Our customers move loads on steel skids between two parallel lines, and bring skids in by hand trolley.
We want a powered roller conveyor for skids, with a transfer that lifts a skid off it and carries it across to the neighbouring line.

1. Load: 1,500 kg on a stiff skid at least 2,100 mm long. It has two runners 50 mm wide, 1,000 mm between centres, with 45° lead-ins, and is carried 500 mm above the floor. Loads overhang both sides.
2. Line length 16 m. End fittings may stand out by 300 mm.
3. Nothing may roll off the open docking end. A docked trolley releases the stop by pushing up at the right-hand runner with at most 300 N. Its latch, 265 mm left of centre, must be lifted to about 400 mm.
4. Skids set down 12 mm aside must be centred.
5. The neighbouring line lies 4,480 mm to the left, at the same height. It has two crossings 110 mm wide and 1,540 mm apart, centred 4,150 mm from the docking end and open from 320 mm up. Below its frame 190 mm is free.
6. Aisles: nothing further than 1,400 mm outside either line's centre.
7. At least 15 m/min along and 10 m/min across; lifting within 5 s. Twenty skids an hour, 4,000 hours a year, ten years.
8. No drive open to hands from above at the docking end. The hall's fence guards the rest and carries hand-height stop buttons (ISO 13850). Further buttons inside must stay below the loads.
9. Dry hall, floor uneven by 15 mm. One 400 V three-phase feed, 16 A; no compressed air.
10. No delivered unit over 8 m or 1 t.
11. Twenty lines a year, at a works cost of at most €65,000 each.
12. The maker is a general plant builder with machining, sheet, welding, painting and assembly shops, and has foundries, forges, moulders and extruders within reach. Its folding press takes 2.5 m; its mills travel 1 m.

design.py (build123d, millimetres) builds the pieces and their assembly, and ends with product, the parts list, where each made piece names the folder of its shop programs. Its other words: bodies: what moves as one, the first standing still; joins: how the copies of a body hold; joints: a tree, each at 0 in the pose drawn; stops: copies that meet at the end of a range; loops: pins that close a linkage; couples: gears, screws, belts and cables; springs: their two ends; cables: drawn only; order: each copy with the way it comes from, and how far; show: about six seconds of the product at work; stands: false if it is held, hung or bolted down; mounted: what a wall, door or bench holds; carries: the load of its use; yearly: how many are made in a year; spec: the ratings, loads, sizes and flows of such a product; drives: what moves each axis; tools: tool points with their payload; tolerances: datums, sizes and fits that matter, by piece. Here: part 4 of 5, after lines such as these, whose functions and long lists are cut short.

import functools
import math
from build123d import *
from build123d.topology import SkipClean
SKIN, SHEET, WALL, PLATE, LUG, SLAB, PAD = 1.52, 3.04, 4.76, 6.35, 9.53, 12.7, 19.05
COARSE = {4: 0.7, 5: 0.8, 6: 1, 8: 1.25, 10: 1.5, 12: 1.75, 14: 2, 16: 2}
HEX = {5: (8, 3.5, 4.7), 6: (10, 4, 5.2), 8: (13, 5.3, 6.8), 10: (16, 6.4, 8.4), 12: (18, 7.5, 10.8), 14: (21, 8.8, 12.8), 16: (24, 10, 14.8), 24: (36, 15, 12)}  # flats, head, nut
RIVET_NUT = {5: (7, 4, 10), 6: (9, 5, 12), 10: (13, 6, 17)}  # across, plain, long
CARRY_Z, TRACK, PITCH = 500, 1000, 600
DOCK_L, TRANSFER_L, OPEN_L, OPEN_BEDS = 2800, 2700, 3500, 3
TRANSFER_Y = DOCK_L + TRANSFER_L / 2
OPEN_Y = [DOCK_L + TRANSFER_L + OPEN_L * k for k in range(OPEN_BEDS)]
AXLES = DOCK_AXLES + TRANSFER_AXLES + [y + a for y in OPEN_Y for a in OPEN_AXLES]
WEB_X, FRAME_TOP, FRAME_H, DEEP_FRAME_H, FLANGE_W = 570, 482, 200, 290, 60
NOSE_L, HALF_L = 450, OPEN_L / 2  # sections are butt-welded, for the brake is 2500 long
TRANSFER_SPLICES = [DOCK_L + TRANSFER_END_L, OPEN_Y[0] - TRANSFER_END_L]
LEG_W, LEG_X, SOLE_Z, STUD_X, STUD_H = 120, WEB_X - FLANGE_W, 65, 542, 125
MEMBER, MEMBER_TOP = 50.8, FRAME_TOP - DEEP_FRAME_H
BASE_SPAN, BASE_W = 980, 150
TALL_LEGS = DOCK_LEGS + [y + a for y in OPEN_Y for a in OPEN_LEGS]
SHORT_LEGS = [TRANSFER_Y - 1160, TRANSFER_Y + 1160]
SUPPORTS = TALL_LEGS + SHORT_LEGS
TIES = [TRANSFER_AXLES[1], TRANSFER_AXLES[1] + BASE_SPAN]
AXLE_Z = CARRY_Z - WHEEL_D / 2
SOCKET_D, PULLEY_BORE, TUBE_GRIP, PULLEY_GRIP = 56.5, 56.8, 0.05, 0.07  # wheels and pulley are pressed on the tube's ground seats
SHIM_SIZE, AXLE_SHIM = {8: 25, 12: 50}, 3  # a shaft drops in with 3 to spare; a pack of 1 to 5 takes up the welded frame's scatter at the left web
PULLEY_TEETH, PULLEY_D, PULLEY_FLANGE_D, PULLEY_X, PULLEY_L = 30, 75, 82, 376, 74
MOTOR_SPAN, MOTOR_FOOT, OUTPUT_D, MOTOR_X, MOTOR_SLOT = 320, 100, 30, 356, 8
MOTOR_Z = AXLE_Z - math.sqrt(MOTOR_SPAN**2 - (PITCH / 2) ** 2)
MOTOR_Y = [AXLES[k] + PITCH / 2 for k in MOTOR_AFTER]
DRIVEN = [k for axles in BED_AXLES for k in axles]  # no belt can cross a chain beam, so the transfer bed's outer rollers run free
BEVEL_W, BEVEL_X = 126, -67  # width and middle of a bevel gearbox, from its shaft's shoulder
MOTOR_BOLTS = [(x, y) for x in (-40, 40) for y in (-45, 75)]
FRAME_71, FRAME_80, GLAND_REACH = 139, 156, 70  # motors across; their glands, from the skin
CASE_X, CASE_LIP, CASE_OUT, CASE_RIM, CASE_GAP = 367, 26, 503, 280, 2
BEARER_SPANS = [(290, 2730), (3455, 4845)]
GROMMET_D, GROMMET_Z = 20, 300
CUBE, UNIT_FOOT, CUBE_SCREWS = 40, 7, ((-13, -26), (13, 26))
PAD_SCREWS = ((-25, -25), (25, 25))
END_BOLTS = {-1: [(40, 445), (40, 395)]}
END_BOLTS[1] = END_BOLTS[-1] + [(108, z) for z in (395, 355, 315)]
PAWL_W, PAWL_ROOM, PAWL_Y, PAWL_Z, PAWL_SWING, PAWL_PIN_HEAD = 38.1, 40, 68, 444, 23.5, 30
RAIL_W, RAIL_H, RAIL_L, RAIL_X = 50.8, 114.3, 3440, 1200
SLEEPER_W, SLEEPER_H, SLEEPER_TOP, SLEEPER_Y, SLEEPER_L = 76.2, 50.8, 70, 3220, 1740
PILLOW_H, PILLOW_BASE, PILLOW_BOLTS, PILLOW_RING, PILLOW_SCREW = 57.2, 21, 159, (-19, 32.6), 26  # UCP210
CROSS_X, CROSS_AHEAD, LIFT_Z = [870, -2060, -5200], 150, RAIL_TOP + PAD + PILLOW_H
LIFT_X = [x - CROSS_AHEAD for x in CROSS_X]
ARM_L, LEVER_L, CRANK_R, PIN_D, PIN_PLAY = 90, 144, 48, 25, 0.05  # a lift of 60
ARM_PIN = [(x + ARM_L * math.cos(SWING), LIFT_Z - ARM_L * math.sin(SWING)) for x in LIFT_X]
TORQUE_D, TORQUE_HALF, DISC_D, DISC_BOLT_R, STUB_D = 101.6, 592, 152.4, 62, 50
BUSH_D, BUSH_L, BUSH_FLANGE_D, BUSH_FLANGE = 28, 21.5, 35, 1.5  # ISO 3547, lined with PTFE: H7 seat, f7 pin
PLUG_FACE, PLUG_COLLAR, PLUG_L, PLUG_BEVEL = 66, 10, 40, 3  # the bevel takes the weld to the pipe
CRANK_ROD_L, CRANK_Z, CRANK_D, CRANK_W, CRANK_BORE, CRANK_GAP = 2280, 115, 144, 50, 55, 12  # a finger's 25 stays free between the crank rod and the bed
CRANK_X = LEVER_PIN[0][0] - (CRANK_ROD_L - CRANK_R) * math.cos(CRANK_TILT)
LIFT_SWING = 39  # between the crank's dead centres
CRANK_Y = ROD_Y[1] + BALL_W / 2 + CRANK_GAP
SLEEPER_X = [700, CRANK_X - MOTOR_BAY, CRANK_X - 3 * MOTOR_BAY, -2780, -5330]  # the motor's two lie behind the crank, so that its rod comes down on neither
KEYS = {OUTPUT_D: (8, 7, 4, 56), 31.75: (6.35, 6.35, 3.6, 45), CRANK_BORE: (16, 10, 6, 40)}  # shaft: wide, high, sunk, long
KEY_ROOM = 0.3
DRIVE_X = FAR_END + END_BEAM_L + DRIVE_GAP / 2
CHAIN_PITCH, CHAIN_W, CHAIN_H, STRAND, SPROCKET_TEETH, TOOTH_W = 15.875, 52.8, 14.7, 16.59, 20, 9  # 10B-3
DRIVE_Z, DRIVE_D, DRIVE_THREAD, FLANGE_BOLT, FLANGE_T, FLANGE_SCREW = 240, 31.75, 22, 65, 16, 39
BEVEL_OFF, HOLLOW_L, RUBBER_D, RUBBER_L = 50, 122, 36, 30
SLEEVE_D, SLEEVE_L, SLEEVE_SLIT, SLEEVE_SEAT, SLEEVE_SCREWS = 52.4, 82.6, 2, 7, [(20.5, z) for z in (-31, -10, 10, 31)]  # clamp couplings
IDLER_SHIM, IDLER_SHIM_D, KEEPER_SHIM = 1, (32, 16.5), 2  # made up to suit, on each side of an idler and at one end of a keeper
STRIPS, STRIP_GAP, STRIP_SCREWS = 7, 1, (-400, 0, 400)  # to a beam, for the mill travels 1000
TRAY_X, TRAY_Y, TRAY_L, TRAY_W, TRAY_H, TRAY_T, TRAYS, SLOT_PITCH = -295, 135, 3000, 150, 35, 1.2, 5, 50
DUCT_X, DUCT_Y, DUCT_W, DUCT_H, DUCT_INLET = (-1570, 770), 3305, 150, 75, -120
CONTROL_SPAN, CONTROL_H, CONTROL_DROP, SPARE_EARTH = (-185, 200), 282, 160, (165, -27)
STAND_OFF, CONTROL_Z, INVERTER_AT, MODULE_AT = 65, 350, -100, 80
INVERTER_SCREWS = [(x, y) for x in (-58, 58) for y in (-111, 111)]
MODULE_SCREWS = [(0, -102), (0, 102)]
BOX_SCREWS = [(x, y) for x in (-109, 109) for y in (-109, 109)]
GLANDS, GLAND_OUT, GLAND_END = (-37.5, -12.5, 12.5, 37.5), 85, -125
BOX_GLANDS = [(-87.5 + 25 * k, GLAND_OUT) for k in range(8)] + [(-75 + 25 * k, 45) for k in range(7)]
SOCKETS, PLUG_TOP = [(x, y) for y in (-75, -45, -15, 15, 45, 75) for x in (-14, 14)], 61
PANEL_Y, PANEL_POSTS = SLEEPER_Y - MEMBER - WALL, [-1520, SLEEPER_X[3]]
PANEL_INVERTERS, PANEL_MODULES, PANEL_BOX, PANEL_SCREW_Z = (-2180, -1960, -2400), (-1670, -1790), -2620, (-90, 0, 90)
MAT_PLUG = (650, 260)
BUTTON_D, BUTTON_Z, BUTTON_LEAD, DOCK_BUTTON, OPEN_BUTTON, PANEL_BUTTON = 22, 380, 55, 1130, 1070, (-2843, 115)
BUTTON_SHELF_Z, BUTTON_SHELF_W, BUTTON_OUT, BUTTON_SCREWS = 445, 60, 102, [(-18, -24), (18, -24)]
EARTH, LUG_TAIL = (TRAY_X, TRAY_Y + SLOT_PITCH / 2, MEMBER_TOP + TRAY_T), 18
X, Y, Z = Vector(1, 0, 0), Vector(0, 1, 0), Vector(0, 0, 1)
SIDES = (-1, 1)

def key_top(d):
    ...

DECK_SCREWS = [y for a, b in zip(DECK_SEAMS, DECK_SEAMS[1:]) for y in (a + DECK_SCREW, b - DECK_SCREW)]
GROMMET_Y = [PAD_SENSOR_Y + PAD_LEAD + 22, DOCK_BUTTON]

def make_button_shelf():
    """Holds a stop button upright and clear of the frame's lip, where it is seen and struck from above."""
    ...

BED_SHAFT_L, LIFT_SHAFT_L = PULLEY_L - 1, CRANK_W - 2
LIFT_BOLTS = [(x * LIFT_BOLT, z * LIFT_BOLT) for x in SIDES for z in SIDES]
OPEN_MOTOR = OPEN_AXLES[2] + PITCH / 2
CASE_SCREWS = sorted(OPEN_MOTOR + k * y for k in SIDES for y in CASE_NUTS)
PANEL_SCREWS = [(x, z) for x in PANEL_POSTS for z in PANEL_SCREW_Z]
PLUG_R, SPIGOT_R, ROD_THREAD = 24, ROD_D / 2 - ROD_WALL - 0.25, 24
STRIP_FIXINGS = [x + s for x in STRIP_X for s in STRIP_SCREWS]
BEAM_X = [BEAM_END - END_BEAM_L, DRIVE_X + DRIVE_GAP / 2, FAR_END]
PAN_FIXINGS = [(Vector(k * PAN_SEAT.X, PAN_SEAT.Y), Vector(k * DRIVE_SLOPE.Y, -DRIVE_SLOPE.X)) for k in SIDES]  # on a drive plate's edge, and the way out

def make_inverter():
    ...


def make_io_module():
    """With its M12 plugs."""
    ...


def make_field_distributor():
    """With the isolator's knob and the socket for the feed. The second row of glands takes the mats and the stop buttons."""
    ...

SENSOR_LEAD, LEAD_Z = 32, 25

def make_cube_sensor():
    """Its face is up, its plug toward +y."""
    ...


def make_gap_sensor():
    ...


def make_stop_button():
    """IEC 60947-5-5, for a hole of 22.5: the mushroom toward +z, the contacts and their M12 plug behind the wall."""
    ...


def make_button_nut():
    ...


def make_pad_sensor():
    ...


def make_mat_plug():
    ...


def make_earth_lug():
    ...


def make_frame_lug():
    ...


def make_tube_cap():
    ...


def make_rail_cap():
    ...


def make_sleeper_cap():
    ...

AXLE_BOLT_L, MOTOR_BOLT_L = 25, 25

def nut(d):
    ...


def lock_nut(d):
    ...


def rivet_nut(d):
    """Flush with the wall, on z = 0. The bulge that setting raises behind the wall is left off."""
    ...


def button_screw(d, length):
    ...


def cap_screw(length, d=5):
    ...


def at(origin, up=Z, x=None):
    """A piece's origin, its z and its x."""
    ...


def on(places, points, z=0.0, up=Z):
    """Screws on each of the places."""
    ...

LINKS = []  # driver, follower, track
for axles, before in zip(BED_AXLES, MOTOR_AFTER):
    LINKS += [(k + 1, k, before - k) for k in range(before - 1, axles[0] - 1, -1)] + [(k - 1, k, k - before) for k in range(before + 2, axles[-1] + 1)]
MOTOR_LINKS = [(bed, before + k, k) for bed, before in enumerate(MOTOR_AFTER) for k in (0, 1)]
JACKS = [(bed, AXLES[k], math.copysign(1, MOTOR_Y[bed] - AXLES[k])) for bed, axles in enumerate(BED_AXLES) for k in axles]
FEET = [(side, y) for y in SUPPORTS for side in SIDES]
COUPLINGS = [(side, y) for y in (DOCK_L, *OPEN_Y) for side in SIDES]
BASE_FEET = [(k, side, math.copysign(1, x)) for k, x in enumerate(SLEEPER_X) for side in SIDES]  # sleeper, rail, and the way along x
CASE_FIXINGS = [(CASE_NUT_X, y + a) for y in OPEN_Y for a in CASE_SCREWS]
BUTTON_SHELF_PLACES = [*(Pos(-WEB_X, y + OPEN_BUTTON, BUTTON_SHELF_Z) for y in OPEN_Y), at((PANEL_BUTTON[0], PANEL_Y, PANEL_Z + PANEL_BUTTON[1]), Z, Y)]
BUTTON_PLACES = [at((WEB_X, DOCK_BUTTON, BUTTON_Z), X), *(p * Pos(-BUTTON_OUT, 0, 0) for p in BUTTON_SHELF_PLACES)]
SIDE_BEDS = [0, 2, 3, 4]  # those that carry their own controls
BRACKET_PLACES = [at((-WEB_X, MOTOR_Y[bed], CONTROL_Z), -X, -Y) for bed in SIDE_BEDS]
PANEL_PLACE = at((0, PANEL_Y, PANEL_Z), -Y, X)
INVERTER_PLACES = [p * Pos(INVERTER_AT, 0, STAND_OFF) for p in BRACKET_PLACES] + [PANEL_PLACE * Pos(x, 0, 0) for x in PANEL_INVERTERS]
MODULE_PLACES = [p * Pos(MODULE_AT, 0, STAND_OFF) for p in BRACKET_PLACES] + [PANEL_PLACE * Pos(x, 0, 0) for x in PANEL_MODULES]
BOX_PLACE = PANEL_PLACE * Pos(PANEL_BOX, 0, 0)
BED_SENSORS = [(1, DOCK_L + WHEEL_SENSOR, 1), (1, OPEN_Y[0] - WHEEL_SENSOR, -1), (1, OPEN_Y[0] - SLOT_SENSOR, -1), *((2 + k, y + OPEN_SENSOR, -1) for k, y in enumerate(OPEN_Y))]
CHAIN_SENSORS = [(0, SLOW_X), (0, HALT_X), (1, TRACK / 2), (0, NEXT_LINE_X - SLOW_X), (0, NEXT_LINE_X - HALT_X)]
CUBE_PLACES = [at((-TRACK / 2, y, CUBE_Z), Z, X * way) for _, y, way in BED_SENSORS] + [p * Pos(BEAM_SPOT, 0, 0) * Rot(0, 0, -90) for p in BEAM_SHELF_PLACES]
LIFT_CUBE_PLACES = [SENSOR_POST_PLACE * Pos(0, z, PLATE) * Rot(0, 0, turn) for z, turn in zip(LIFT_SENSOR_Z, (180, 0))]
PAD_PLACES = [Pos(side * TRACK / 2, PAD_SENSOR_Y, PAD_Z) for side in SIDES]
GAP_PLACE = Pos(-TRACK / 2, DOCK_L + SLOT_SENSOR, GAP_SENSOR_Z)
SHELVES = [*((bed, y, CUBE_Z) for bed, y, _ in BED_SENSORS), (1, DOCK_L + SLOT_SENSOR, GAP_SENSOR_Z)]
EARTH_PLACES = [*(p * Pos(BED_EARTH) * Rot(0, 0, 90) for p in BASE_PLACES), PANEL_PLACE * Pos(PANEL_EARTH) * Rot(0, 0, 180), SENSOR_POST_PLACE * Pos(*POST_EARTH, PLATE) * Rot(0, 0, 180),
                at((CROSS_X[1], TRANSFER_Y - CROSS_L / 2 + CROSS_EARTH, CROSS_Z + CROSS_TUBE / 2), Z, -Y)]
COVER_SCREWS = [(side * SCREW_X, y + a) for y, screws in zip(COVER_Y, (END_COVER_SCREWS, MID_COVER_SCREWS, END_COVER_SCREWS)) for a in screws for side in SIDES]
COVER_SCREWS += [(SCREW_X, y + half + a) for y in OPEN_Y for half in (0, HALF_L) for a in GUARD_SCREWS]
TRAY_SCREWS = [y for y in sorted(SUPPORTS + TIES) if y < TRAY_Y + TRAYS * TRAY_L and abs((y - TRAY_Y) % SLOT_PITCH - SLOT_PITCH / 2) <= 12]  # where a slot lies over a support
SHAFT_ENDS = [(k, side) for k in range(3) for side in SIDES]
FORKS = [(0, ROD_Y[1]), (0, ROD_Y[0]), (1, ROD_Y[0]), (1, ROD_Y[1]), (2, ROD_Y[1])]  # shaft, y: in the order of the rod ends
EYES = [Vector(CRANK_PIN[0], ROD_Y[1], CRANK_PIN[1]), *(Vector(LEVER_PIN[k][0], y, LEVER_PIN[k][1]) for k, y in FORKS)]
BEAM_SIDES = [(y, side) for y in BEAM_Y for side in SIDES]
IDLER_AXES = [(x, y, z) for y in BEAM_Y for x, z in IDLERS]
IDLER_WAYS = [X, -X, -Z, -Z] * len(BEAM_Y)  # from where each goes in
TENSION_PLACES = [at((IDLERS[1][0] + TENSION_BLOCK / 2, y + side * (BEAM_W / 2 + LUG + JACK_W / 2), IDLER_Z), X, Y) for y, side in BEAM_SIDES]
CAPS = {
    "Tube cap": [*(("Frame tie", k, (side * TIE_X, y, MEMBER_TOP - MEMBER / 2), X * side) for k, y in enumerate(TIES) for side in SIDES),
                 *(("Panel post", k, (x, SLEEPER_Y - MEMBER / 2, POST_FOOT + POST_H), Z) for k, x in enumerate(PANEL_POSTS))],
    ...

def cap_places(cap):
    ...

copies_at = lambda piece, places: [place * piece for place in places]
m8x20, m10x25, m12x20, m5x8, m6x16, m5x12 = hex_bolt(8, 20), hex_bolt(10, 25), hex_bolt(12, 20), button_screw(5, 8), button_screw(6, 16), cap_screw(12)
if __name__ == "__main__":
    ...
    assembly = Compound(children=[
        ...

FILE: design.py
        *copies_at(rivet_nut(6), [Pos(TRAY_X, y, MEMBER_TOP) for y in TRAY_SCREWS]),  # Tray nut
        *copies_at(m6x16, [Pos(TRAY_X, y, MEMBER_TOP + TRAY_T) for y in TRAY_SCREWS]),  # Tray screw
        *copies_at(make_inverter(), INVERTER_PLACES),  # Inverter
        *copies_at(make_io_module(), MODULE_PLACES),  # IO module
        BOX_PLACE * make_field_distributor(),  # Field distributor-1
        *copies_at(m5x12, [*on(INVERTER_PLACES, INVERTER_SCREWS, UNIT_FOOT), *on([BOX_PLACE], BOX_SCREWS, UNIT_FOOT)]),  # Unit screw
        *copies_at(m6x16, on([PANEL_PLACE], PANEL_SCREWS)),  # Panel screw
        *copies_at(make_cube_sensor(), CUBE_PLACES + LIFT_CUBE_PLACES),  # Cube sensor
        *copies_at(make_pad_sensor(), PAD_PLACES),  # Pad sensor
        GAP_PLACE * make_gap_sensor(),  # Gap sensor-1
        *copies_at(m5x12, [*on(MODULE_PLACES, MODULE_SCREWS, UNIT_FOOT), *on(CUBE_PLACES + [GAP_PLACE], CUBE_SCREWS, UNIT_FOOT), *on(PAD_PLACES, PAD_SCREWS, -WALL, -Z)]),  # Sensor screw
        *copies_at(cap_screw(20), on(LIFT_CUBE_PLACES, CUBE_SCREWS, UNIT_FOOT)),  # Post screw
        *copies_at(lock_nut(5), on(LIFT_CUBE_PLACES, CUBE_SCREWS, -PLATE, -Z)),  # Post nut
        *copies_at(make_mat_plug(), [at((side * MAT_PLUG[0], MAT_PLUG[1], 7.5), -Y) for side in SIDES]),  # Mat plug
        *copies_at(make_button_shelf(), BUTTON_SHELF_PLACES),  # Button shelf
        *copies_at(m5x12, [p * at((-WALL, y, z), -X) for p in BUTTON_SHELF_PLACES for y, z in BUTTON_SCREWS]),  # Button screw
        *copies_at(make_stop_button(), BUTTON_PLACES),  # Stop button
        *copies_at(make_button_nut(), [p * at(Z * -WALL, -Z) for p in BUTTON_PLACES]),  # Button nut
        Pos(EARTH) * make_earth_lug(),  # Earth lug-1
        Pos(EARTH) * Pos(0, 0, 1) * button_screw(6, 12),  # Earth screw-1
        Pos(EARTH) * Pos(0, 0, -TRAY_T - HEX[6][2]) * nut(6),  # Earth nut-1
        *copies_at(make_frame_lug(), EARTH_PLACES),  # Frame lug
        *copies_at(m5x8, [p * Pos(0, 0, 1) for p in EARTH_PLACES]),  # Frame earth screw
        *copies_at(m5x8, on(BRACKET_PLACES, [SPARE_EARTH], STAND_OFF)),  # Spare earth screw
        # Caps
        *copies_at(make_tube_cap(), cap_places("Tube cap")),  # Tube cap
        *copies_at(make_rail_cap(), cap_places("Rail cap")),  # Rail cap
        *copies_at(make_sleeper_cap(), cap_places("Sleeper cap")),  # Sleeper cap
    ])


def one(piece, k=0):
    return f"{piece}-{k + 1}"


def some(piece, ks):
    return [one(piece, k) for k in (range(ks) if isinstance(ks, int) else ks)]


def per(piece, k, n=2):
    """The k-th set of n copies."""
    return some(piece, range(n * k, n * k + n))


def put(names, way=None, travel=60):
    step = {"put": [names] if isinstance(names, str) else names}
    return step | {"from": list(way), "travel": travel} if way is not None else step


def group(name, steps, way=None, travel=60):
    return [{"group": name, "steps": steps}, put("@" + name, way, travel)]


def welds(name, others):
    """MIG fillet or butt welds."""
    return [[name, other, "weld"] for other in others]


def sensors(ks):
    return [put(some("Cube sensor", ks), Z, 80), put([name for k in ks for name in per("Sensor screw", len(MODULE_PLACES) + k)], Z)]


def earthed(ks, way):
    return [put(some("Frame lug", ks), way, 20), put(some("Frame earth screw", ks), way, 20)]


def kept(ks, way):
    return [put(some("Pin keeper", ks), way, 20), put([name for k in ks for name in per("Pin bolt with thread lock", k)], way, 25)]


def hinge(name, on, moves, point, axis, **more):
    return {"name": name, "type": "hinge", "on": on, "moves": moves, "at": list(point), "axis": list(axis), **more}


BLUE, COVER_BLUE, YELLOW, ORANGE, GREY = "#1e2c72 paint", "#46549e paint", "#f9b700 paint", "#e8661e paint", "#c4c7c2 paint"
ZINC, MOTOR_GREY = "zinc steel", "#4d5558 paint"
MILD, TOUGH, SHAFTING, ALLOY = "mild steel S235", "structural steel S355", "steel C45", "alloy steel 42CrMo4"
MADE = {
    (MILD, BLUE): "Nose frame left, Nose frame right, Dock frame left, Dock frame right, Transfer end left, Transfer end right, Transfer frame, Front frame left, "
                  "Front frame right, Rear frame left, Rear frame right, Fish plate, Leg, Short leg, Sole plate, Cross member, Frame tie, Motor base, Control bracket, "
                  "Sensor shelf, Pad shelf, End member, Dock cheek, End plate, Spring seat, Spring peg, Tongue, Jack lug, Frame clip, Deck bearer, Cover bearer, "
                  "Front belt case, Rear belt case, Case end, Deep case end, Case nose, Screen sill, Dock beam, Pawl cheek",
    (MILD, COVER_BLUE): "Front cover, Middle cover, Cover rib, Rear cover, End cover rib, Front guard, Rear guard",
    (MILD, YELLOW): "Front deck, Deck panel, Rear deck, Front belt screen, Belt screen, Rear belt screen, Button shelf",
    (TOUGH, YELLOW): "Pawl",
    (TOUGH, ZINC): "Plain wheel, Flanged wheel",
    (MILD, ZINC): "Roller tube, Spacer, Drive spacer, End washer, Tension block, Chain keeper, Pin keeper",
    (SHAFTING, ZINC): "Roller shaft, Chain shaft, Motor journal, Far journal, Rod pin",
    (SHAFTING, "blackened steel"): "Wear strip",
    ("stainless steel 420", "stainless steel"): "Arm pin",
    (ALLOY, "blackened steel"): "Pawl pin",
    (ALLOY, "#b8321f paint"): "Crank",
    (MILD, GREY): "Base rail, Sleeper, Panel arm, Foot lug, Bearing pad, Motor plate, Motor stay, Sensor post, Panel post, Control panel",
    ("galvanised steel DX51D", ZINC): "Cable duct, Long duct lid, Short duct lid",
    (MILD, ORANGE): "Stop cheek, Stop beam, Torque tube, Tube flange, Stub flange, Lever, Lift arm, Crank rod, First tie rod, Second tie rod, Rod plug, Head beam, Middle beam, Tail beam, Bridge bar, "
                    "Drive plate, Drive guard, Lift lug, Beam shelf, Idler cheek, Tension lug, Runner stop, Beam bracket, Torque boss, Torque gusset, Cross tube, Seat plate",
    (TOUGH, ORANGE): "Stub shaft",
    ("HDPE", "black plastic"): "Return strip",
    ("stainless steel 304", "stainless steel"): "Pawl spring",
}
STANDARD = {
    "ISO4017 M8x16": "Pin bolt with thread lock", "ISO4017 M8x20": "Shelf bolt, Web bolt", "ISO4017 M8x120": "Keeper bolt", "ISO4017 M8x140": "Side stud",
    "ISO4017 M10x20": "Seat bolt with thread lock", "ISO4017 M10x25": "Shaft end bolt with thread lock",
    "ISO4017 M12x20": "Coupling bolt, End bolt, Stop bolt", "ISO4017 M12x25": "Flange bolt", "ISO4017 M12x40": "Lift motor bolt", "ISO4017 M12x50": "Torque bolt with thread lock",
    "ISO4017 M14x30": "Drive bolt", "ISO4017 M16x40": "Pillow block bolt", "ISO4017 M16x130": "Idler bolt", "ISO4017 M16x160": "Tension bolt", "ISO7089 M16": "Pillow block washer, Idler washer",
    "ISO4032 M16": "Foot nut", "ISO4032 M8": "Stud nut", "ISO4032 M6": "Earth nut", "ISO4035 M24x2": "Rod nut",
    "ISO7040 M5": "Post nut", "ISO7040 M8": "Shelf nut, Web nut, Keeper nut", "ISO7040 M16": "Idler nut",
    "ISO7380 M5x8": "Deck screw, Cover screw, Duct screw, Frame earth screw, Spare earth screw, Guard screw with thread lock",
    "ISO7380 M5x12": "Strip screw with thread lock", "ISO7380 M5x16": "Case screw",
    "ISO7380 M6x12": "Earth screw", "ISO7380 M6x16": "Tray screw, Panel screw", "TAPPING 4.8x16": "Return screw",
    "ISO4762 M5x12": "Sensor screw, Unit screw, Button screw", "ISO4762 M5x20": "Post screw", "ISO4762 M6x20": "Clamp screw",
    "ISO4026 M10x12": "Hub screw with thread lock", "ISO4026 M8x40": "Jack screw with thread lock",
    "ISO4026 M8x8": "Pillow ring screw", "ISO4026 M6x8": "Flange ring screw", "ISO4026 M6x20": "Sprocket screw",
}


def thread(d, start, way, length, male=False, pitch=None):
    return {"male": male, "d": d, "pitch": pitch or COARSE[d], "from": list(start), "to": list(Vector(start) + way * length)}


def unit(name, finish, grams, material="steel", **more):
    return {"bought": name, "finish": finish, "grams": grams, "material": material, **more}


BED_MOTOR = "helical-bevel brake gear motor 0.37 kW 400 V 1.1 A, ratio 28.3, 49 rpm, 68 N m, brake 5 N m"
LIFT_MOTOR = "parallel-shaft brake gear motor 0.75 kW 400 V 1.8 A, ratio 140, 10 rpm, 680 N m, brake 10 N m, shaft 55 in reinforced bearings"
CHAIN_MOTOR = "helical-bevel brake gear motor 0.75 kW 400 V 1.8 A, ratio 39, 36 rpm, 190 N m, brake 10 N m, hollow shaft and torque arm"
PULLEY, BELT = "double toothed pulley HTD 30-8M-30, 8 mm pitch, bore {}", "toothed belt HTD {}-8M-30, 8 mm pitch, polyurethane with steel cords"
PILLOW, FLANGE_UNIT, ROLLER_BEARING = "pillow block bearing UCP210", "flange bearing UCFL207-20", "ball bearing 6205-2RS C3"
ROD_END, IDLER = "rod end ISO 12240-4 series K, 25, M24x2", "idler sprocket 10B-3, 20 teeth, with sealed ball bearings"
UNITS = {
    "Bed gear motor": unit(BED_MOTOR, MOTOR_GREY, 22000, "cast iron", threads=[thread(10, (BEVEL_X + x, y, -MOTOR_FOOT), Z, 24) for x, y in MOTOR_BOLTS]),
    "Bed motor shaft": unit(BED_MOTOR, "steel", 1400, threads=[thread(10, Z * BED_SHAFT_L, -Z, 28)]),
    "Lift gear motor": unit(LIFT_MOTOR, MOTOR_GREY, 57500, "cast iron", threads=[thread(12, (x, 0, z), Y, 24) for x, z in LIFT_BOLTS]),
    "Lift motor shaft": unit(LIFT_MOTOR, "steel", 4500),
    "Chain gear motor": unit(CHAIN_MOTOR, MOTOR_GREY, 27000, "cast iron"),
    "Hollow shaft": unit(CHAIN_MOTOR, "steel", 1250),
    "Torque bush": unit(f"rubber-metal bush 12 x {RUBBER_D} x {RUBBER_L}, for a torque arm", "black rubber", 90),
    "Shaft coupling": unit(f"rigid clamp coupling {DRIVE_D} x {SLEEVE_D} x {SLEEVE_L}, 400 N m", "blackened steel", 830, threads=[thread(6, (x, -SLEEVE_SLIT / 2, z), -Y, 14) for x, z in SLEEVE_SCREWS]),
    "Roller pulley": unit(PULLEY.format(f"{PULLEY_BORE} H7"), ZINC, 870, MILD),
    "Bearing inner ring": unit(ROLLER_BEARING, "steel", 45),
    "Bearing outer ring": unit(ROLLER_BEARING, "steel", 85),
    "Motor pulley": unit(PULLEY.format(f"{OUTPUT_D} with keyway"), ZINC, 1950),
    "Roller belt": unit(BELT.format(1440), "black rubber", 290, "TPU"),
    "Motor belt": unit(BELT.format(880), "black rubber", 180, "TPU"),
    "Chain": unit("roller chain 10B-3, 5/8 inch, with straight plates", "blackened steel", 39000),
    "Idler sprocket": unit(IDLER, "blackened steel", 2500),
    "Idler sleeve": unit(IDLER, "steel", 220),
    "Drive sprocket": unit("sprocket 10B-3, 20 teeth, hardened, bore 31.75 with keyway", "blackened steel", 2500, threads=[thread(6, (key_top(DRIVE_D) + KEY_ROOM, 0, STRAND / 2), X, 24)]),
    "Pillow block": unit(PILLOW, MOTOR_GREY, 2300, "cast iron"),
    "Pillow block ring": unit(PILLOW, "steel", 450, threads=[thread(8, (0, STUB_D / 2, PILLOW_SCREW), Y, 6)]),
    "Flange bearing": unit(FLANGE_UNIT, MOTOR_GREY, 950, "cast iron"),
    "Flange bearing ring": unit(FLANGE_UNIT, "steel", 290, threads=[thread(6, (0, DRIVE_D / 2, FLANGE_SCREW), Y, 7)]),
    "Rod end": unit(ROD_END, ZINC, 450, threads=[thread(24, Z * 38, Z, 56, True, 2)]),
    "Rod end ball": unit(ROD_END, "steel", 190),
    "Arm bush": unit(f"self-lubricating flanged bush ISO 3547, steel and bronze lined with PTFE, {PIN_D} x {BUSH_D} x {BUSH_L}", "tin", 23),
    **{name: unit(f"slotted shims {SHIM_SIZE[d]} x {SHIM_SIZE[d]} for M{d}, a pack of {t} made up to suit", "stainless steel", grams, "stainless steel 304") for name, d, t, grams in
       (("Axle shim", 12, AXLE_SHIM, 50), ("Keeper shim", 8, KEEPER_SHIM, 7))},
    "Idler shim": unit("shim rings {1} x {0}, a pack of {2} made up to suit".format(*IDLER_SHIM_D, IDLER_SHIM), "stainless steel", 5, "stainless steel 304"),
    "Grommet": unit(f"slit snap-in grommet for a hole of {GROMMET_D} and a lead of 5", "black rubber", 3, "rubber EPDM"),
    "Circlip": unit("circlip DIN 471 25x1.2", "blackened steel", 2, "spring steel", flexible=True),
    **{name: unit("parallel key DIN 6885 A {0}x{1}x{3}".format(*KEYS[d]), "steel", grams) for name, d, grams in
       (("Pulley key", OUTPUT_D, 24), ("Crank key", CRANK_BORE, 46), ("Sprocket key", DRIVE_D, 14))},
    "Axle bolt": unit(f"serrated flange bolt DIN 6921 M12x{AXLE_BOLT_L}", ZINC, 45, threads=[thread(12, (0, 0, 0), -Z, AXLE_BOLT_L, True)]),
    "Motor bolt with thread lock": unit(f"serrated flange bolt DIN 6921 M10x{MOTOR_BOLT_L}", ZINC, 29, threads=[thread(10, (0, 0, 0), -Z, MOTOR_BOLT_L, True)]),
    **{name: unit(f"knurled blind rivet nut M{d}, flush head", ZINC, grams, threads=[thread(d, Z * -RIVET_NUT[d][1], -Z, RIVET_NUT[d][2] - RIVET_NUT[d][1])]) for name, d, grams in
       (("Case nut", 5, 1.5), ("Tray nut", 6, 3), ("Panel nut", 6, 3), ("Buffer nut", 10, 7))},
    "Edge trim": unit("edge protection profile with steel clip, for sheet of 1 to 2", "black plastic", 12, "PVC"),
    "Levelling foot": unit("levelling foot M16 with anchor plate", ZINC, 560, threads=[thread(16, Z * 18, Z, STUD_H - 18, True)]),
    "Buffer": unit("rubber buffer 50x40 with stud M10", "black rubber", 130, "rubber NR", threads=[thread(10, (0, 0, 0), -Z, 20, True)]),
    "Cable tray": unit("perforated cable tray 150x35, 3 m", ZINC, 5500),
    "Inverter": unit("wall-mounted frequency inverter 400 V 0.75 kW 2.4 A, IP65, with safe torque off, braking resistor and brake output", "#a9aca8 paint", 3500, "aluminium"),
    "IO module": unit("fieldbus I/O module 24 V, IP67, with M12 plugs", "#2b2d2e plastic", 550, "PA6-GF30"),
    "Field distributor": unit("field distributor 400 V 16 A with isolator, breakers, 24 V 5 A supply and two-channel safety relays for mats and stop buttons", GREY, 6500),
    "Cube sensor": unit("inductive sensor 40x40, 24 V, range 20", "#f5c518 plastic", 130, "PBT-GF30"),
    "Gap sensor": unit("photoelectric sensor 40x40, 24 V, range 300, with background suppression", "#2b2d2e plastic", 130, "PBT-GF30"),
    "Pad sensor": unit("inductive sensor 80x80, 24 V, range 50", "#f5c518 plastic", 420, "PBT-GF30", threads=[thread(5, (x, y, 0), Z, 14) for x, y in PAD_SCREWS]),
    "Earth lug": unit("crimped ring terminal 6 mm2, M6", "tin", 3, "copper"),
    "Frame lug": unit("crimped ring terminal 6 mm2, M5", "tin", 3, "copper"),
    **{cap: unit(f"ribbed plug for hollow section {size}", finish.replace("paint", "plastic"), grams, "LDPE") for cap, size, finish, grams in
       (("Tube cap", "2 x 2 inch", GREY, 13), ("Rail cap", "2 x 4.5 inch", GREY, 26), ("Sleeper cap", "3 x 2 inch", GREY, 18))},
    "Mat plug": unit("M12 plug for the four-wire safety mat", "black plastic", 25, "PA6"),
    "Stop button": unit("emergency stop button 22 mm, two NC contacts 24 V, with M12 plug", "#c0281e plastic", 60, "PA6", threads=[thread(BUTTON_D, (0, 0, 0), -Z, 16, True, 1)]),
    "Button nut": unit("lock nut M22x1 for the stop button", "black plastic", 3, "PA6", threads=[thread(BUTTON_D, (0, 0, 0), Z, 6, pitch=1)]),
}
PIECES = {name: {"folder": name.lower().replace(" ", "_"), "material": material, "finish": finish} for (material, finish), names in MADE.items() for name in names.split(", ")}
PIECES |= {name: {"bought": size} for size, names in STANDARD.items() for name in names.split(", ")} | UNITS
PIECES["Deck screw"]["finish"], PIECES["Cover screw"]["finish"], PIECES["Case screw"]["finish"] = YELLOW, ZINC, ZINC
PIECES["Tension lug"]["folder"] = PIECES["Jack lug"]["folder"]
PIECES["Rod plug"]["threads"] = [thread(ROD_THREAD, (0, 0, 0), Z, PLUG_L, pitch=2)]

bodies, joins, joints, couples, order = {"frame": ["Dock frame left-1"]}, [], [], [], []

# The transfer's base, and the lift motor with its crank
ALL_FEET = len(FEET) + len(BASE_FEET)
joins += [[*per("Base rail", k), "weld"] for k in range(2)] + welds("Motor plate-1", some("Sleeper", (1, 2))) + welds("Sensor post-1", ["Base rail-1"])
for n, (k, side, _) in enumerate(BASE_FEET):
    sleeper, rail = one("Sleeper", k), one("Base rail", 2 * (side > 0) + (SLEEPER_X[k] < RAIL_X - RAIL_L))
    joins += welds(sleeper, [rail]) + welds(one("Foot lug", n), [sleeper, rail])
joins += [[one("Bearing pad", n), one("Base rail", 2 * (side > 0) + (LIFT_X[k] < RAIL_X - RAIL_L)), "weld"] for n, (k, side) in enumerate(SHAFT_ENDS)]
joins += welds("Motor stay-1", ["Motor plate-1", "Base rail-3"]) + welds("Panel arm-1", ["Base rail-1", "Panel post-1"]) + welds("Panel post-2", ["Sleeper-4"])
joins += [[name, one("Panel post", k), "crimp"] for k in range(2) for name in per("Panel nut", k, len(PANEL_SCREW_Z))]
joins += [[lid, "Cable duct-1", "rests"] for lid in ("Long duct lid-1", "Short duct lid-1")] + [["Edge trim-1", "Cable duct-1", "clamp"]]
order += group("transfer base", [
    put("Base rail-1"), put("Sleeper-1", -Z), put("Base rail-3", Z), put([*some("Sleeper", (1, 2)), "Panel arm-1"], -Z), put(some("Base rail", (1, 3)), -X), put(some("Sleeper", (3, 4)), -Z),
    put(some("Foot lug", len(BASE_FEET)), Z, 130), put(some("Bearing pad", 6), Z), put("Motor plate-1", Z, 200), put("Motor stay-1", X), put("Sensor post-1", Y),
    put(some("Panel post", 2), -Y), put(some("Panel nut", len(PANEL_SCREWS)), -Y),
    put(some("Levelling foot", range(len(FEET), ALL_FEET)), -Z, 70), put(some("Foot nut", range(len(FEET), ALL_FEET)), Z, 45)])
order += [put(["Lift gear motor-1", "Lift motor shaft-1"], Y, 100), put(some("Lift motor bolt", 4), -Y), put("Crank key-1", X, 20), put("Crank-1", -Y, 80), put("Hub screw with thread lock-1", X, 50)]
order += [put("Cable duct-1", Z, 100), put(some("Duct screw", 2), Z, 90), put("Edge trim-1", -X, 20), put(["Long duct lid-1", "Short duct lid-1"], Z)]
order += [put(some("Cube sensor", [len(CUBE_PLACES) + k for k in range(2)]), -X, 80), put(some("Post screw", 4), -X), put(some("Post nut", 4), X, 20), *earthed([6], -X)]
bodies["crank"] = ["Crank-1", "Lift motor shaft-1", "Crank key-1", "Rod end ball-1", "Circlip-1", "Hub screw with thread lock-1"]
joins += [["Crank-1", "Lift motor shaft-1", "press"]]
joints += [hinge("lift crank", "frame", "crank", (CRANK_X, CRANK_Y, CRANK_Z), Y)]

# Lift shafts and rods. The rod ends' balls are free to turn, and are listed with the pin that carries them.
RODS = ["crank rod", "first tie rod", "second tie rod"]
shafts, rods = [], []
for k in range(3):
    tube, ends, forks = one("Torque tube", k), [2 * k, 2 * k + 1], [n for n, fork in enumerate(FORKS) if fork[0] == k]
    levers = [name for n in forks for name in per("Lever", n)]
    joins += welds(tube, per("Tube flange", k) + per("Lift arm", k) + levers) + [[one("Stub shaft", n), one("Stub flange", n), "weld"] for n in ends]
    joins += [[one("Arm bush", n), one("Lift arm", n), "press"] for n in ends]
    bodies[f"lift shaft {k + 1}"] = [
        tube, *levers, *per("Flange bolt", k, 8), *some("Rod pin", forks), *(name for step in kept([6 + n for n in forks], -Y) for name in step["put"]), *some("Rod end ball", [n + 1 for n in forks]),
        *(name for piece in ("Tube flange", "Stub flange", "Stub shaft", "Pillow block ring", "Pillow ring screw", "Lift arm", "Arm bush") for name in per(piece, k))]
    steps = [put(tube), *(put(name, -Y, 500) for n in sorted(forks, key=lambda n: -FORKS[n][1]) for name in per("Lever", n)[::-1])]
    steps += [put(one(piece, n), Y * side) for piece in ("Lift arm", "Tube flange") for n, side in zip(ends, SIDES)]
    steps += [put(one("Arm bush", n), Y * side, 22) for n, side in zip(ends, SIDES)]
    for n, side in zip(ends, SIDES):
        steps += group(f"stub {n + 1}", [put(one("Stub shaft", n)), put(one("Stub flange", n), Y * -side)], Y * side) + [put(per("Flange bolt", n, 4), Y * side)]
        steps += [put([one("Pillow block", n), one("Pillow block ring", n)], Y * side, 80), put(one("Pillow ring screw", n), Z, 20)]
    shafts.append({"group": f"lift shaft {k + 1}", "steps": steps})
    joints += [hinge(f"lift shaft {k + 1}", "frame", f"lift shaft {k + 1}", (LIFT_X[k], TRANSFER_Y, LIFT_Z), -Y, range=[0, LIFT_SWING])]
for k, (name, tube) in enumerate(zip(RODS, ["Crank rod-1", "First tie rod-1", "Second tie rod-1"])):
    bodies[name] = [tube, *per("Rod plug", k), *per("Rod nut", k), *per("Rod end", k)]
    joins += welds(tube, per("Rod plug", k))
    ways = {n: (EYES[n] - EYES[n ^ 1]).normalized() for n in (2 * k, 2 * k + 1)}
    steps = [put(tube), *(put(one("Rod plug", n), way) for n, way in ways.items())]
    for n, way in ways.items():
        steps += group(f"rod end {n + 1}", [put([one("Rod end", n), one("Rod end ball", n)]), put(one("Rod nut", n), -way)], way)
    rods.append({"group": name, "steps": steps})
    joints += [hinge(name + " pin", "crank" if k == 0 else f"lift shaft {k}", name, EYES[2 * k], Y)]
joins += [["Circlip-1", "Crank-1", "snap"]]
pinned = lambda n: [put(one("Rod pin", n), -Y, 85), *kept([6 + n], -Y)]
order += [rods[0], put("@crank rod", -Y), put("Circlip-1", -Y, 12)]
order += group("lift linkage", [
    shafts[0], put("@lift shaft 1"), rods[1], put("@first tie rod", -Z, 80), *pinned(1),
    shafts[1], put("@lift shaft 2", Z, 80), *pinned(2), rods[2], put("@second tie rod", -Z, 80), *pinned(3), shafts[2], put("@lift shaft 3", Z, 80), *pinned(4)], Z, 300)

# The pillow blocks are tightened once the lift frame is pinned on and the arms stand level
order += [put(some("Pillow block washer", 12), Z), put(some("Pillow block bolt", 12), Z), *pinned(0)]

# Bed frames: each is welded, given its feet, set down and coupled
SECTIONS = [[[f"Nose frame {hand}-1", f"Dock frame {hand}-1"] for hand in ("left", "right")],
            [["Transfer end left-1", "Transfer frame-1", "Transfer end right-2"], ["Transfer end right-1", "Transfer frame-2", "Transfer end left-2"]],
            *([[one(f"Front frame {hand}", k), one(f"Rear frame {hand}", k)] for hand in ("left", "right")] for k in range(OPEN_BEDS))]
SPLICES = [[0, NOSE_L, DOCK_L], [DOCK_L, *TRANSFER_SPLICES, OPEN_Y[0]], *([y, y + HALF_L, y + OPEN_L] for y in OPEN_Y)]
LEGS = some("Leg", 2 * len(TALL_LEGS)) + some("Short leg", 2 * len(SHORT_LEGS))
MEMBERS = dict(zip(SUPPORTS + TIES, some("Cross member", len(SUPPORTS)) + some("Frame tie", len(TIES))))


def section_at(bed, side, y):
    return SECTIONS[bed][side > 0][sum(y > splice for splice in SPLICES[bed][1:-1])]


for bed in (1, 0, 2, 3, 4):
    own = [k for k, y in enumerate(SUPPORTS) if SPLICES[bed][0] < y < SPLICES[bed][-1]]
    feet, (left, right) = [2 * k + j for k in own for j in (0, 1)], SECTIONS[bed]
    joins += [[a, b, "weld"] for row in (left, right) for a, b in zip(row, row[1:])]
    for n in feet:
        joins += welds(LEGS[n], [section_at(bed, *FEET[n]), one("Sole plate", n), one("Cross member", n // 2)])
    joins += welds(one("Motor base", bed), [MEMBERS[MOTOR_Y[bed] - PITCH / 2 + span] for span in (0, BASE_SPAN)])
    steps = [put(right[0]), *(put(name, Y) for name in right[1:]), put([LEGS[n] for n in feet[1::2]], -Z), put(some("Cross member", own), -X), put([LEGS[n] for n in feet[::2]], -X)]
    steps += [put(name, Z) for name in left] + [put(some("Sole plate", feet), -Z)]
    if bed == 1:
        joins += [[tie, name, "weld"] for tie in some("Frame tie", 2) for name in some("Transfer frame", 2)]
        steps += [put(some("Frame tie", 2), -Z)]
    else:
        bracket = one("Control bracket", SIDE_BEDS.index(bed))
        joins += welds(bracket, dict.fromkeys(section_at(bed, -1, MOTOR_Y[bed] - x) for x in CONTROL_SPAN))
        steps += [put(bracket, -X)]
    steps += [put(one("Motor base", bed), Z, 300)]
    if bed < 2:
        wall, (start, end) = ("Deck bearer-1", "Cover bearer-1")[bed], BEARER_SPANS[bed]
        ends = (["Case nose-1", one("Case end", 2 * OPEN_BEDS)], some("Deep case end", 2))[bed]
        joins += welds(wall, ends + [name for y, name in MEMBERS.items() if start < y < end]) + welds("Screen sill-1", ["Case nose-1"]) * (bed == 0)
        steps += [put(wall, Z, 300), put(ends, Z, 300)] + [put("Screen sill-1", Z, 300)] * (bed == 0)
    else:
        cases, ends, nuts = [one(piece, bed - 2) for piece in ("Front belt case", "Rear belt case")], per("Case end", bed - 2), per("Case nut", bed - 2, len(CASE_SCREWS))
        joins += [[*cases, "weld"], *([end, case, "weld"] for end, case in zip(ends, cases))] + [[cases[SUPPORTS[k] > MOTOR_Y[bed]], one("Cross member", k), "weld"] for k in own]
        joins += [[name, cases[y > OPEN_MOTOR], "crimp"] for name, y in zip(nuts, CASE_SCREWS)]
        steps += [*(put(case, Z, 300) for case in cases), put(ends, Z, 300), put(nuts, Z, 20)]
    lugs = {one("Jack lug", n): y for n, (owner, y, _) in enumerate(JACKS) if owner == bed}
    joins += [[name, section_at(bed, 1, y), "weld"] for name, y in lugs.items()] + welds("Frame clip-1", left[:1]) * (bed == 0)
    steps += [put(list(lugs), -X, 30)] + [put("Frame clip-1", -Z)] * (bed == 0)
    for n, (owner, y, _) in enumerate(SHELVES):
        if owner == bed:
            joins += welds(one("Sensor shelf", n), [section_at(bed, -1, y)])
            steps += [put(one("Sensor shelf", n), X)]
    steps += [put(some("Levelling foot", feet), -Z, 70), *({"put": some("Foot nut", feet[side > 0::2]), "path": [[0, 0, 50], [side * 80, 0, 0]]} for side in SIDES)]
    order += group(f"bed frame {bed + 1}", steps, Z, 500)
for side in SIDES:
    plates = [n for n, coupling in enumerate(COUPLINGS) if coupling[0] == side]
    order += [put(some("Fish plate", plates), X * -side), put([name for n in plates for name in per("Coupling bolt", n, 4)], X * side)]
joins += [[one("Tray nut", n), MEMBERS[y], "crimp"] for n, y in enumerate(TRAY_SCREWS)]
order += [put(some("Tray nut", len(TRAY_SCREWS)), Z), *(put(name, Z, 300) for name in some("Cable tray", TRAYS)), put(some("Tray screw", len(TRAY_SCREWS)), Z), *earthed(range(5), Z)]

# Lift frame
beams, frame_copies = [], []
for k in range(2):
    head, middle, tail, bridge = (one(piece, k) for piece in ("Head beam", "Middle beam", "Tail beam", "Bridge bar"))
    tube_at = lambda x: head if x > BEAM_X[0] else middle if x > BEAM_X[1] else tail
    shelves = {one("Beam shelf", n): x for n, (owner, x) in enumerate(CHAIN_SENSORS) if owner == k}
    joins += welds(middle, [head, bridge]) + welds(tail, [bridge]) + [[name, tube_at(x), "weld"] for name, x in shelves.items()]
    steps = [put(head), put(middle, -X), put(bridge, -X), put(tail, -X)]
    for n, side in zip((2 * k, 2 * k + 1), SIDES):
        rows = [per("Idler cheek", n), per("Runner stop", n), per("Beam bracket", n, 3)]
        joins += [[name, tube, "weld"] for row in rows for name, tube in zip(row, (head, middle, tail) if len(row) == 3 else (head, tail))]
        joins += welds(one("Drive plate", n), [middle, tail, bridge]) + welds(one("Tension lug", n), rows[0][1:])
        steps += [put(row, Y * side) for row in (*rows, [one("Drive plate", n), one("Tension lug", n)])]
    steps += [put("Torque boss-1", -Y), put("Torque gusset-1", -Y, 110)] * (k == 0) + [put(list(shelves), Y * SIDES[k])]
    frame_copies += [name for step in steps for name in step["put"]]
    steps += [*(put(name, Z) for name in per("Wear strip", k, STRIPS)), put(per("Strip screw with thread lock", k, len(STRIP_FIXINGS)), Z)]
    steps += [put(one("Return strip", 3 * k + n), way, travel) for n, way, travel in ((1, -X, 4500), (2, -X, 2100), (0, X, 2100))] + [put(per("Return screw", k, 6), -Z, 20)]
    steps += [put(names, IDLER_WAYS[n], 160) for n in range(4 * k, 4 * k + 4) for names in ([one("Idler sprocket", n), one("Idler sleeve", n)], per("Idler shim", n))]
    steps += [put(name, Y * side, 30) for name, side in zip(per("Tension block", k), SIDES)]
    steps += [put(one("Idler washer", 2 * k), -Y, 20), put([*per("Idler bolt", k, 3), one("Tension bolt", k)], -Y, 165), put(one("Idler washer", 2 * k + 1), Y)]
    steps += [put(per("Idler nut", k, 4), Y), put(per("Jack screw with thread lock", len(JACKS) // 2 + k), X, 45)]
    beams.append({"group": f"beam {k + 1}", "steps": steps})
joins += welds("Torque boss-1", ["Drive plate-1", "Torque gusset-1"]) + welds("Torque gusset-1", ["Drive plate-1"])
joins += [[plate, one("Cross tube", k), "weld"] for k in range(3) for plate in per("Seat plate", k) + per("Lift lug", k, 4)]
steps = [beams[0], put("@beam 1")]
for k in range(3):
    steps += group(f"cross tube {k + 1}", [put(one("Cross tube", k)), put(per("Seat plate", k), Z), put(per("Lift lug", k, 4), -Z, 80)], -Z) + [put(per("Seat bolt with thread lock", 2 * k, 4), Z, 120)]
steps += [beams[1], put("@beam 2", Z), put([name for k in range(3) for name in per("Seat bolt with thread lock", 2 * k + 1, 4)], Z, 120)]
bearing_on = lambda n, way, travel: [put([one("Flange bearing", n), one("Flange bearing ring", n)], way, travel), put(one("Flange ring screw", n), Z, 20)]
shaft_steps = [put("Chain shaft-1")]
for k, (side, name) in enumerate(zip(SIDES, ("Motor journal-1", "Far journal-1"))):
    joins += [[one("Shaft coupling", k), part, "clamp"] for part in ("Chain shaft-1", name)]
    shaft_steps += [put(one("Shaft coupling", k), Y * side), put(name, Y * side), put(per("Clamp screw", k, 4), -X, 40)]
    shaft_steps += [*bearing_on(k + 1, Y * side, 340), put(one("Sprocket key", k + 1), -Z, 20), put(one("Drive sprocket", k), Y * side, 260), put(one("Sprocket screw", k), -Z, 50)]
steps += group("chain shaft", shaft_steps, -Z, 130) + bearing_on(0, -Y, 190) + bearing_on(3, Y, 70) + [put(per("Drive bolt", n), Y * side, 40) for n, (_, side) in enumerate(BEAM_SIDES)]
steps += [{"put": [name], "in_place": "threaded"} for name in some("Chain", 2)] + [put(some("Chain keeper", 4), -Z), put(some("Keeper shim", 4), -Z), put(some("Keeper bolt", 4), -Y, 125), put(some("Keeper nut", 4), Y, 30)]
steps += [put(some("Drive guard", 2), -Z), *(put(per("Guard screw with thread lock", 2 * k + n), (out.X, 0, out.Y), 20) for k in range(2) for n, (_, out) in enumerate(PAN_FIXINGS))]
joins += [["Torque bush-1", "Chain gear motor-1", "press"]]
steps += [put("Sprocket key-1", -Z, 20), *group("chain motor", [put(["Chain gear motor-1", "Hollow shaft-1"]), put("Torque bush-1", -Y, 35)], -Y, 140)]
LIFTED_CUBES = range(len(BED_SENSORS), len(CUBE_PLACES))
steps += [put("Torque bolt with thread lock-1", -Y), put("Shaft end bolt with thread lock-6", -Y)] + sensors(LIFTED_CUBES) + earthed([7], Z)
order += group("lift frame", steps, Z, 400)
for side in SIDES:
    order += [put(some("Arm pin", range(side > 0, 6, 2)), Y * -side, 60), *kept(range(side > 0, 6, 2), Y * -side)]
frame_copies += [name for step in sensors(LIFTED_CUBES) + earthed([7], Z) for name in step["put"]]
# The chains run round, but are listed with the frame that carries them.
bodies["lift frame"] = frame_copies + ["Chain gear motor-1", "Torque bush-1", "Torque bolt with thread lock-1"] + [name for piece, count in (
    ("Cross tube", 3), ("Lift lug", 12), ("Seat plate", 6), ("Seat bolt with thread lock", 24), ("Wear strip", 2 * STRIPS), ("Strip screw with thread lock", 2 * len(STRIP_FIXINGS)),
    ("Return strip", 6), ("Return screw", 12), ("Idler sleeve", 8), ("Idler shim", 16), ("Idler washer", 4), ("Idler bolt", 6), ("Tension bolt", 2), ("Tension block", 4), ("Idler nut", 8),
    ("Chain keeper", 4), ("Keeper shim", 4), ("Keeper bolt", 4), ("Keeper nut", 4), ("Drive guard", 2), ("Guard screw with thread lock", 8),
    ("Flange bearing", 4), ("Drive bolt", 8), ("Chain", 2), ("Arm pin", 6), ("Pin keeper", 6), ("Pin bolt with thread lock", 12)) for name in some(piece, count)]
bodies["lift frame"] += some("Jack screw with thread lock", range(len(JACKS), len(JACKS) + len(TENSION_PLACES)))
bodies["chain shaft"] = ["Chain shaft-1", "Motor journal-1", "Far journal-1", "Hollow shaft-1", "Shaft end bolt with thread lock-6", *some("Sprocket key", 3), *some("Drive sprocket", 2), *some("Sprocket screw", 2),
                         *some("Flange bearing ring", 4), *some("Flange ring screw", 4), *some("Shaft coupling", 2), *some("Clamp screw", 8)]
ARM_PIVOTS = [(x, TRANSFER_Y, z) for x, z in ARM_PIN]
joints += [hinge("lift frame pins", "lift shaft 1", "lift frame", ARM_PIVOTS[0], Y), hinge("cross chains", "lift frame", "chain shaft", (DRIVE_X, TRANSFER_Y, DRIVE_Z), -Y)]
loops = [{"between": [name, f"lift shaft {k + 1}"], "at": list(EYES[2 * k + 1]), "axis": list(Y)} for k, name in enumerate(RODS)]
loops += [{"between": ["lift frame", f"lift shaft {k + 1}"], "at": list(ARM_PIVOTS[k]), "axis": list(Y)} for k in (1, 2)]
for n, axis in enumerate(IDLER_AXES):
    name = f"idler {n + 1}"
    bodies[name] = [one("Idler sprocket", n)]
    joints += [hinge(name, "lift frame", name, axis, -Y)]
    couples += [{"follows": name, "drive": "cross chains", "between": [one("Idler sprocket", n), one("Drive sprocket", n // 4)], "belt": one("Chain", n // 4), "crossed": n % 4 > 1}]

# Bed drives, sensors and rollers
BED_DRIVES = ["dock bed", "transfer bed", *(f"open bed {k + 1}" for k in range(OPEN_BEDS))]
for bed, name in enumerate(BED_DRIVES):
    bodies[name + " drive"] = turning = [one(piece, bed) for piece in ("Bed motor shaft", "Pulley key", "Motor pulley", "End washer", "Shaft end bolt with thread lock")]
    joints += [hinge(name, "frame", name + " drive", (PULLEY_X, MOTOR_Y[bed], MOTOR_Z), -X)]
    steps = [put([one("Bed gear motor", bed), turning[0]]), put(turning[1], Z, 20), *(put(part, X, 80) for part in turning[2:])]
    order += [{"group": name + " motor", "steps": steps}, {"put": [f"@{name} motor"], "path": [[-125, 0, 0], [0, 0, 300]]}]
order += [put(some("Motor bolt with thread lock", 4 * len(BED_DRIVES)), -Z, 30)]
order += sensors(range(len(BED_SENSORS))) + [put("Gap sensor-1", Z, 160), put(per("Sensor screw", len(MODULE_PLACES) + len(CUBE_PLACES)), Z)]
order += [put(some("Web bolt", 2), -X, 30), put(some("Web nut", 2), X, 20), *group("side stud", [put("Side stud-1"), put("Stud nut-1", X, 30)], -X, 30), put("Stud nut-2", X, 20)]
joins += [[name, "Deck bearer-1", "snap"] for name in some("Grommet", len(GROMMET_Y))]
order += [put("Stop button-1", X), put("Button nut-1", -X), put(some("Grommet", len(GROMMET_Y)), -X, 20)]
toothed = lambda k: one("Roller pulley", DRIVEN.index(k))
for k, y in enumerate(AXLES):
    name = f"roller {k + 1}"
    plain, flanged, tube, shaft = (one(piece, k) for piece in ("Plain wheel", "Flanged wheel", "Roller tube", "Roller shaft"))
    pulleys = [toothed(k)] if k in DRIVEN else []
    bodies[name] = [plain, flanged, tube, *pulleys, *per("Bearing outer ring", k)]
    joints += [hinge(name, "frame", name, (0, y, AXLE_Z), -X)]
    joins += [[part, tube, "press"] for part in (*pulleys, flanged, plain)]
    steps = [put(tube), *(put(part, X, 160) for part in (*pulleys, flanged)), put(plain, -X)]
    for n, side, wheel in zip((2 * k, 2 * k + 1), SIDES, (plain, flanged)):
        joins += [[one("Bearing outer ring", n), wheel, "press"]]
        steps += [put([one("Bearing inner ring", n), one("Bearing outer ring", n)], X * side, 45)] + [put(shaft, X, 1150)] * (side < 0)
    order += [{"group": name, "steps": steps + [put(one("Spacer", k), -X, 30), put(one("Drive spacer", k), X, 30)]}, {"put": ["@" + name], "path": [[-AXLE_SHIM / 2, 0, 0], [0, 0, 150]]}]
# The belts are endless: working away from the motor, each roller is tilted through its belts as it is set in, jacked along its slots until they are tight, and bolted.
for piece, links in (("Motor belt", MOTOR_LINKS), ("Roller belt", LINKS)):
    order += [{"put": some(piece, len(links)), "in_place": "threaded"}]
    for n, (a, b, _) in enumerate(links):
        drive, wheel = (BED_DRIVES[a], one("Motor pulley", a)) if piece == "Motor belt" else (f"roller {a + 1}", toothed(a))
        couples += [{"follows": f"roller {b + 1}", "drive": drive, "between": [toothed(b), wheel], "belt": one(piece, n)}]
order += [put(some("Jack screw with thread lock", [n for n, jack in enumerate(JACKS) if jack[2] == way]), Y * way, 30) for way in SIDES]
axle_bolts = {side: put(some("Axle bolt", range(side > 0, 2 * len(AXLES), 2)), X * side, 150) for side in SIDES}
order += [axle_bolts[1], put(some("Axle shim", len(AXLES)), Z, 80), axle_bolts[-1]]
for k, side in enumerate(SIDES):
    order += group(f"pad sensor {k + 1}", [put(one("Pad shelf", k)), put(one("Pad sensor", k), Z), put(per("Sensor screw", len(MODULE_PLACES) + len(CUBE_PLACES) + 1 + k), -Z, 30)], Z, 120)
    order += [put(per("Shelf bolt", k), X * side), put(per("Shelf nut", k), X * -side, 20)]

# The two ends
bodies["pawl"] = ["Pawl-1"]
joints += [hinge("pawl", "frame", "pawl", (TRACK / 2, PAWL_Y, PAWL_Z), -X, range=[0, PAWL_SWING], holds_by="load")]
joins += welds("End member-1", ["End plate-1", "Pawl cheek-1", "Tongue-1"]) + welds("Stop beam-1", some("Stop cheek", 2))
joins += welds("Dock beam-1", ["End member-1", "Dock cheek-1", "End plate-2", "Pawl cheek-1", "Pawl cheek-2", "Spring seat-1"]) + welds("Spring peg-1", ["Spring seat-1"])
joins += [[name, "Stop beam-1", "crimp"] for name in some("Buffer nut", 2)]
order += group("free end", [
    put("Dock beam-1"), put("Spring seat-1", Y), put("Spring peg-1", Z), put("Dock cheek-1", -X), put(some("Pawl cheek", 2), Z, 130), put("End member-1", Z), put("End plate-1", -X),
    put("End plate-2", X), put("Tongue-1", -Y), put("Pawl spring-1", Z), put("Pawl-1", Z, 90), put("Pawl pin-1", X, 110)], -Y, 150)
order += [put(some("End bolt", 2), -X), put(some("End bolt", range(2, 2 + len(END_BOLTS[1]))), X)]
order += group("end stop", [put("Stop beam-1"), put("Stop cheek-1", -X), put("Stop cheek-2", X), put(some("Buffer nut", 2), -Y), put(some("Buffer", 2), -Y)], Y, 100)
order += [put(per("Stop bolt", k), X * side) for k, side in enumerate(SIDES)]

# Caps, controls, then the decks
for cap, ends in CAPS.items():
    joins += [[one(cap, n), one(tube, k), "press"] for n, (tube, k, _, _) in enumerate(ends)]
    order += [put([one(cap, n) for n, end in enumerate(ends) if tuple(end[3]) == way], way, 25) for way in dict.fromkeys(tuple(end[3]) for end in ends)]
order += [put("Control panel-1", -Y), put(some("Panel screw", len(PANEL_SCREWS)), -Y), *earthed([5], -Y)]
for k, way in enumerate([-X] * OPEN_BEDS + [-Y]):
    order += [put(one("Button shelf", k), way), put(per("Button screw", k), way, 20), put(one("Stop button", k + 1), Z), put(one("Button nut", k + 1), -Z)]
for inverters, modules, way in ((range(4), range(4), -X), (range(4, 7), range(4, 6), -Y)):
    order += [put(some("Inverter", inverters) + some("IO module", modules) + ["Field distributor-1"] * (way == -Y), way)]
    order += [put([name for k in inverters for name in per("Unit screw", k, 4)] + per("Unit screw", 7, 4) * (way == -Y) + [name for k in modules for name in per("Sensor screw", k)], way, 130)]
order += [put(some("Mat plug", 2), Z, 20), put("Earth lug-1", Z), put("Earth screw-1", Z), put("Earth nut-1", -Z), put(some("Spare earth screw", len(SIDE_BEDS)), -X, 20)]
joins += welds("Middle cover-1", some("Cover rib", 2))
order += group("middle cover", [put("Middle cover-1"), put(some("Cover rib", 2), -Z)], Z, 100)
for k, name in enumerate(("Front cover-1", "Rear cover-1")):
    joins += welds(name, per("End cover rib", k))
    order += group(f"end cover {k + 1}", [put(name), put(per("End cover rib", k), -Z)], Z, 100)
DECKS = ["Front deck-1", *some("Deck panel", 3), "Rear deck-1"]
for k, (name, screen) in enumerate(zip(DECKS, ["Front belt screen-1", *some("Belt screen", 3), "Rear belt screen-1"])):
    joins += welds(name, [screen])
    order += group(f"deck {k + 1}", [put(name), put(screen, -Z)], Z, 160)
order += [put([*some("Front guard", 3), *some("Rear guard", 3)], Z, 100)]
order += [put(some("Deck screw", 2 * len(DECK_SCREWS)) + some("Cover screw", len(COVER_SCREWS)) + some("Case screw", len(CASE_FIXINGS)), Z, 20)]


def cable(d, points, finish="black rubber", lifted=0):
    """A cable through corner points, in bends of 3.3 diameters, or wider where it hangs beside a bed. The last lifted corners ride on the lift frame."""
    path = [Vector(p) for p in points]
    ways = [(b - a).normalized() for a, b in zip(path, path[1:])]
    stations = [[(path[0], ways[0])]]
    for before, p, after, a, b in zip(path, path[1:], path[2:], ways, ways[1:]):
        back = 3.3 * d * math.tan(math.radians(a.get_angle(b)) / 2)
        if WEB_X < abs(p.X) < WEB_X + 300 and p.Z < CONTROL_Z + GLAND_END + 20 and not DOCK_L < p.Y < OPEN_Y[0]:
            back = max(back, 0.45 * min((p - before).length, (p - after).length))
        stations.append([(p - a * back, a), (p + b * back, b)] if back > 0.5 else [])
    stations.append([(path[-1], ways[-1])])
    return {"d": d, "finish": finish, "through": [["lift frame" if k >= len(path) - lifted else "frame", [round(v, 1) for v in p], [round(v, 4) for v in way]]
                                                  for k, station in enumerate(stations) for p, way in station]}


def point(place, *local):
    return (place * Pos(*local)).position


TRAY_Z, OVER_Z, LOOP_Z, DUCT_Z, FLOOR_Z = MEMBER_TOP + 12, MEMBER_TOP + 72, 150, SLEEPER_TOP + 30, 30
LANES, LAYER = [TRAY_X - 60 + 12 * k for k in range(11)], 12  # lanes from 11 on lie a layer higher


def gland(unit_index, k):
    """Out of an inverter's gland, down to where the cable runs level."""
    p = point(INVERTER_PLACES[unit_index], GLANDS[k], GLAND_END, GLAND_OUT)
    return [p, Vector(p.X, p.Y, LOOP_Z if unit_index < len(SIDE_BEDS) else FLOOR_Z)]


def box_gland(k):
    x, z = BOX_GLANDS[k]
    p = point(BOX_PLACE, x, GLAND_END, z)
    return [p, Vector(p.X, p.Y, FLOOR_Z + LAYER * (z != GLAND_OUT))]


def socket(module, k):
    """Out of a module's plug, and down."""
    p, q = (point(MODULE_PLACES[module], *SOCKETS[k], PLUG_TOP + out) for out in (0, 32 + 10 * (k // 2)))
    return [p, q, Vector(q.X, q.Y, LOOP_Z - 10 if module < len(SIDE_BEDS) else FLOOR_Z)]


def into_tray(way, lane, toward):
    """On from a bed's controls, under the side frame and over the tray's wall; from anything else, straight over it."""
    p, x, up = way[-1], LANES[lane % len(LANES)], LAYER * (lane // len(LANES))
    rise = [Vector(-560, p.Y, p.Z), Vector(-440, p.Y, OVER_Z)] if p.X < -WEB_X and p.Z < OVER_Z - 50 else []
    return [*way, *rise, Vector(x, p.Y, OVER_Z + up), Vector(x, p.Y + toward * 130, TRAY_Z + up)]


def to_tray_by_duct(way, lane, toward):
    """On from the panel: under it, through the duct and up between its lids."""
    p, y, up = way[-1], DUCT_Y + 11 * (lane % len(LANES) - 5), LAYER * (lane // len(LANES))
    run = [Vector(p.X, PANEL_Y + 10, p.Z), Vector(p.X, y, DUCT_Z + up), Vector(DUCT_INLET - up, y, DUCT_Z + up), Vector(DUCT_INLET - up, y, OVER_Z - up)]
    return into_tray(way + run, lane, toward)


def under_bearer(way):
    """On from the dock bed's right side, under its trough."""
    x, y, _ = way[-1]
    return [*way, Vector(x, y, LOOP_Z), Vector(CASE_X - 80, y, LOOP_Z), Vector(CASE_X - 200, y, OVER_Z)]


def through_bearer(way):
    """On from inside the dock bed's trough: down under the belts, and through a grommet."""
    x, y, _ = way[-1]
    return [*way, Vector(x, y, GROMMET_Z), Vector(CASE_X - 80, y, GROMMET_Z), Vector(CASE_X - 200, y, OVER_Z)]


def sensor_lead(place, reach=SENSOR_LEAD):
    p, q = (point(place, 0, reach + out, LEAD_Z) for out in (0, 22))
    return [p, q, Vector(q.X, q.Y, OVER_Z)]


def motor_gland(bed):
    return [Vector(x, MOTOR_Y[bed] + 205, MOTOR_Z - 10) for x in (MOTOR_X + BEVEL_X - FRAME_71 / 2 - GLAND_REACH, 60)]


def barrel(place):
    """Out of a ring terminal."""
    return [point(place, 0, LUG_TAIL + 4 + out, 3.5) for out in (0, 30)]


def joined(a, b):
    return a + b[::-1]


# Supply: 400 V three-phase, 16 A, from the hall's cabinet to the socket of the field distributor, together with the fieldbus and the hall's two stop channels.
# 400 V bus, 5 x 2.5 mm2, three branches, each on its own breaker and 4.7 A at most: distributor -> dock bed's inverter; -> the open beds' inverters in a row; -> the panel's three inverters in a row.
# 24 V, 5 A, with fieldbus and stop channels in one lead: distributor -> each I/O module -> its inverter.
# Stop circuit, 24 V, two channels: both mats and the five stop buttons each have a lead of their own to the distributor's safety relays, which cut all seven drives by safe torque off; the brakes close.
# Each inverter (2.4 A, 3.6 A peak) feeds one gear motor and its brake, 4 x 1.5 + 2 x 0.75 mm2: five beds (1.1 A), the lift and the chains (1.8 A).
# Inputs, 24 V: two pad sensors -> the dock bed's module; three cube sensors and the gap sensor in the blue covers, five on the beams and the lift's two -> the panel's modules; one sensor on each open bed.
# Earth: a core in each 400 V cable. Wires of 6 mm2, each lug on bare metal: distributor -> the five beds in a row; -> panel -> transfer base -> lift frame; dock bed's inverter -> tray.
POWER, MOTOR_LEAD, CONTROL, LEAD, PALE, GREEN = 11, 10, 8, 5, "#9a9c96 plastic", "#9db521 plastic"
cables = [cable(POWER, joined(to_tray_by_duct(box_gland(7), 0, -1), into_tray(gland(0, 0), 0, 1)), PALE),
          cable(POWER, joined(to_tray_by_duct(box_gland(6), 1, 1), into_tray(gland(1, 3), 1, -1)), PALE),
          cable(CONTROL, joined(to_tray_by_duct(box_gland(5), 2, -1), into_tray(socket(0, 0), 2, 1))),
          cable(CONTROL, joined(to_tray_by_duct(box_gland(4), 3, 1), into_tray(socket(1, 1), 3, -1)))]
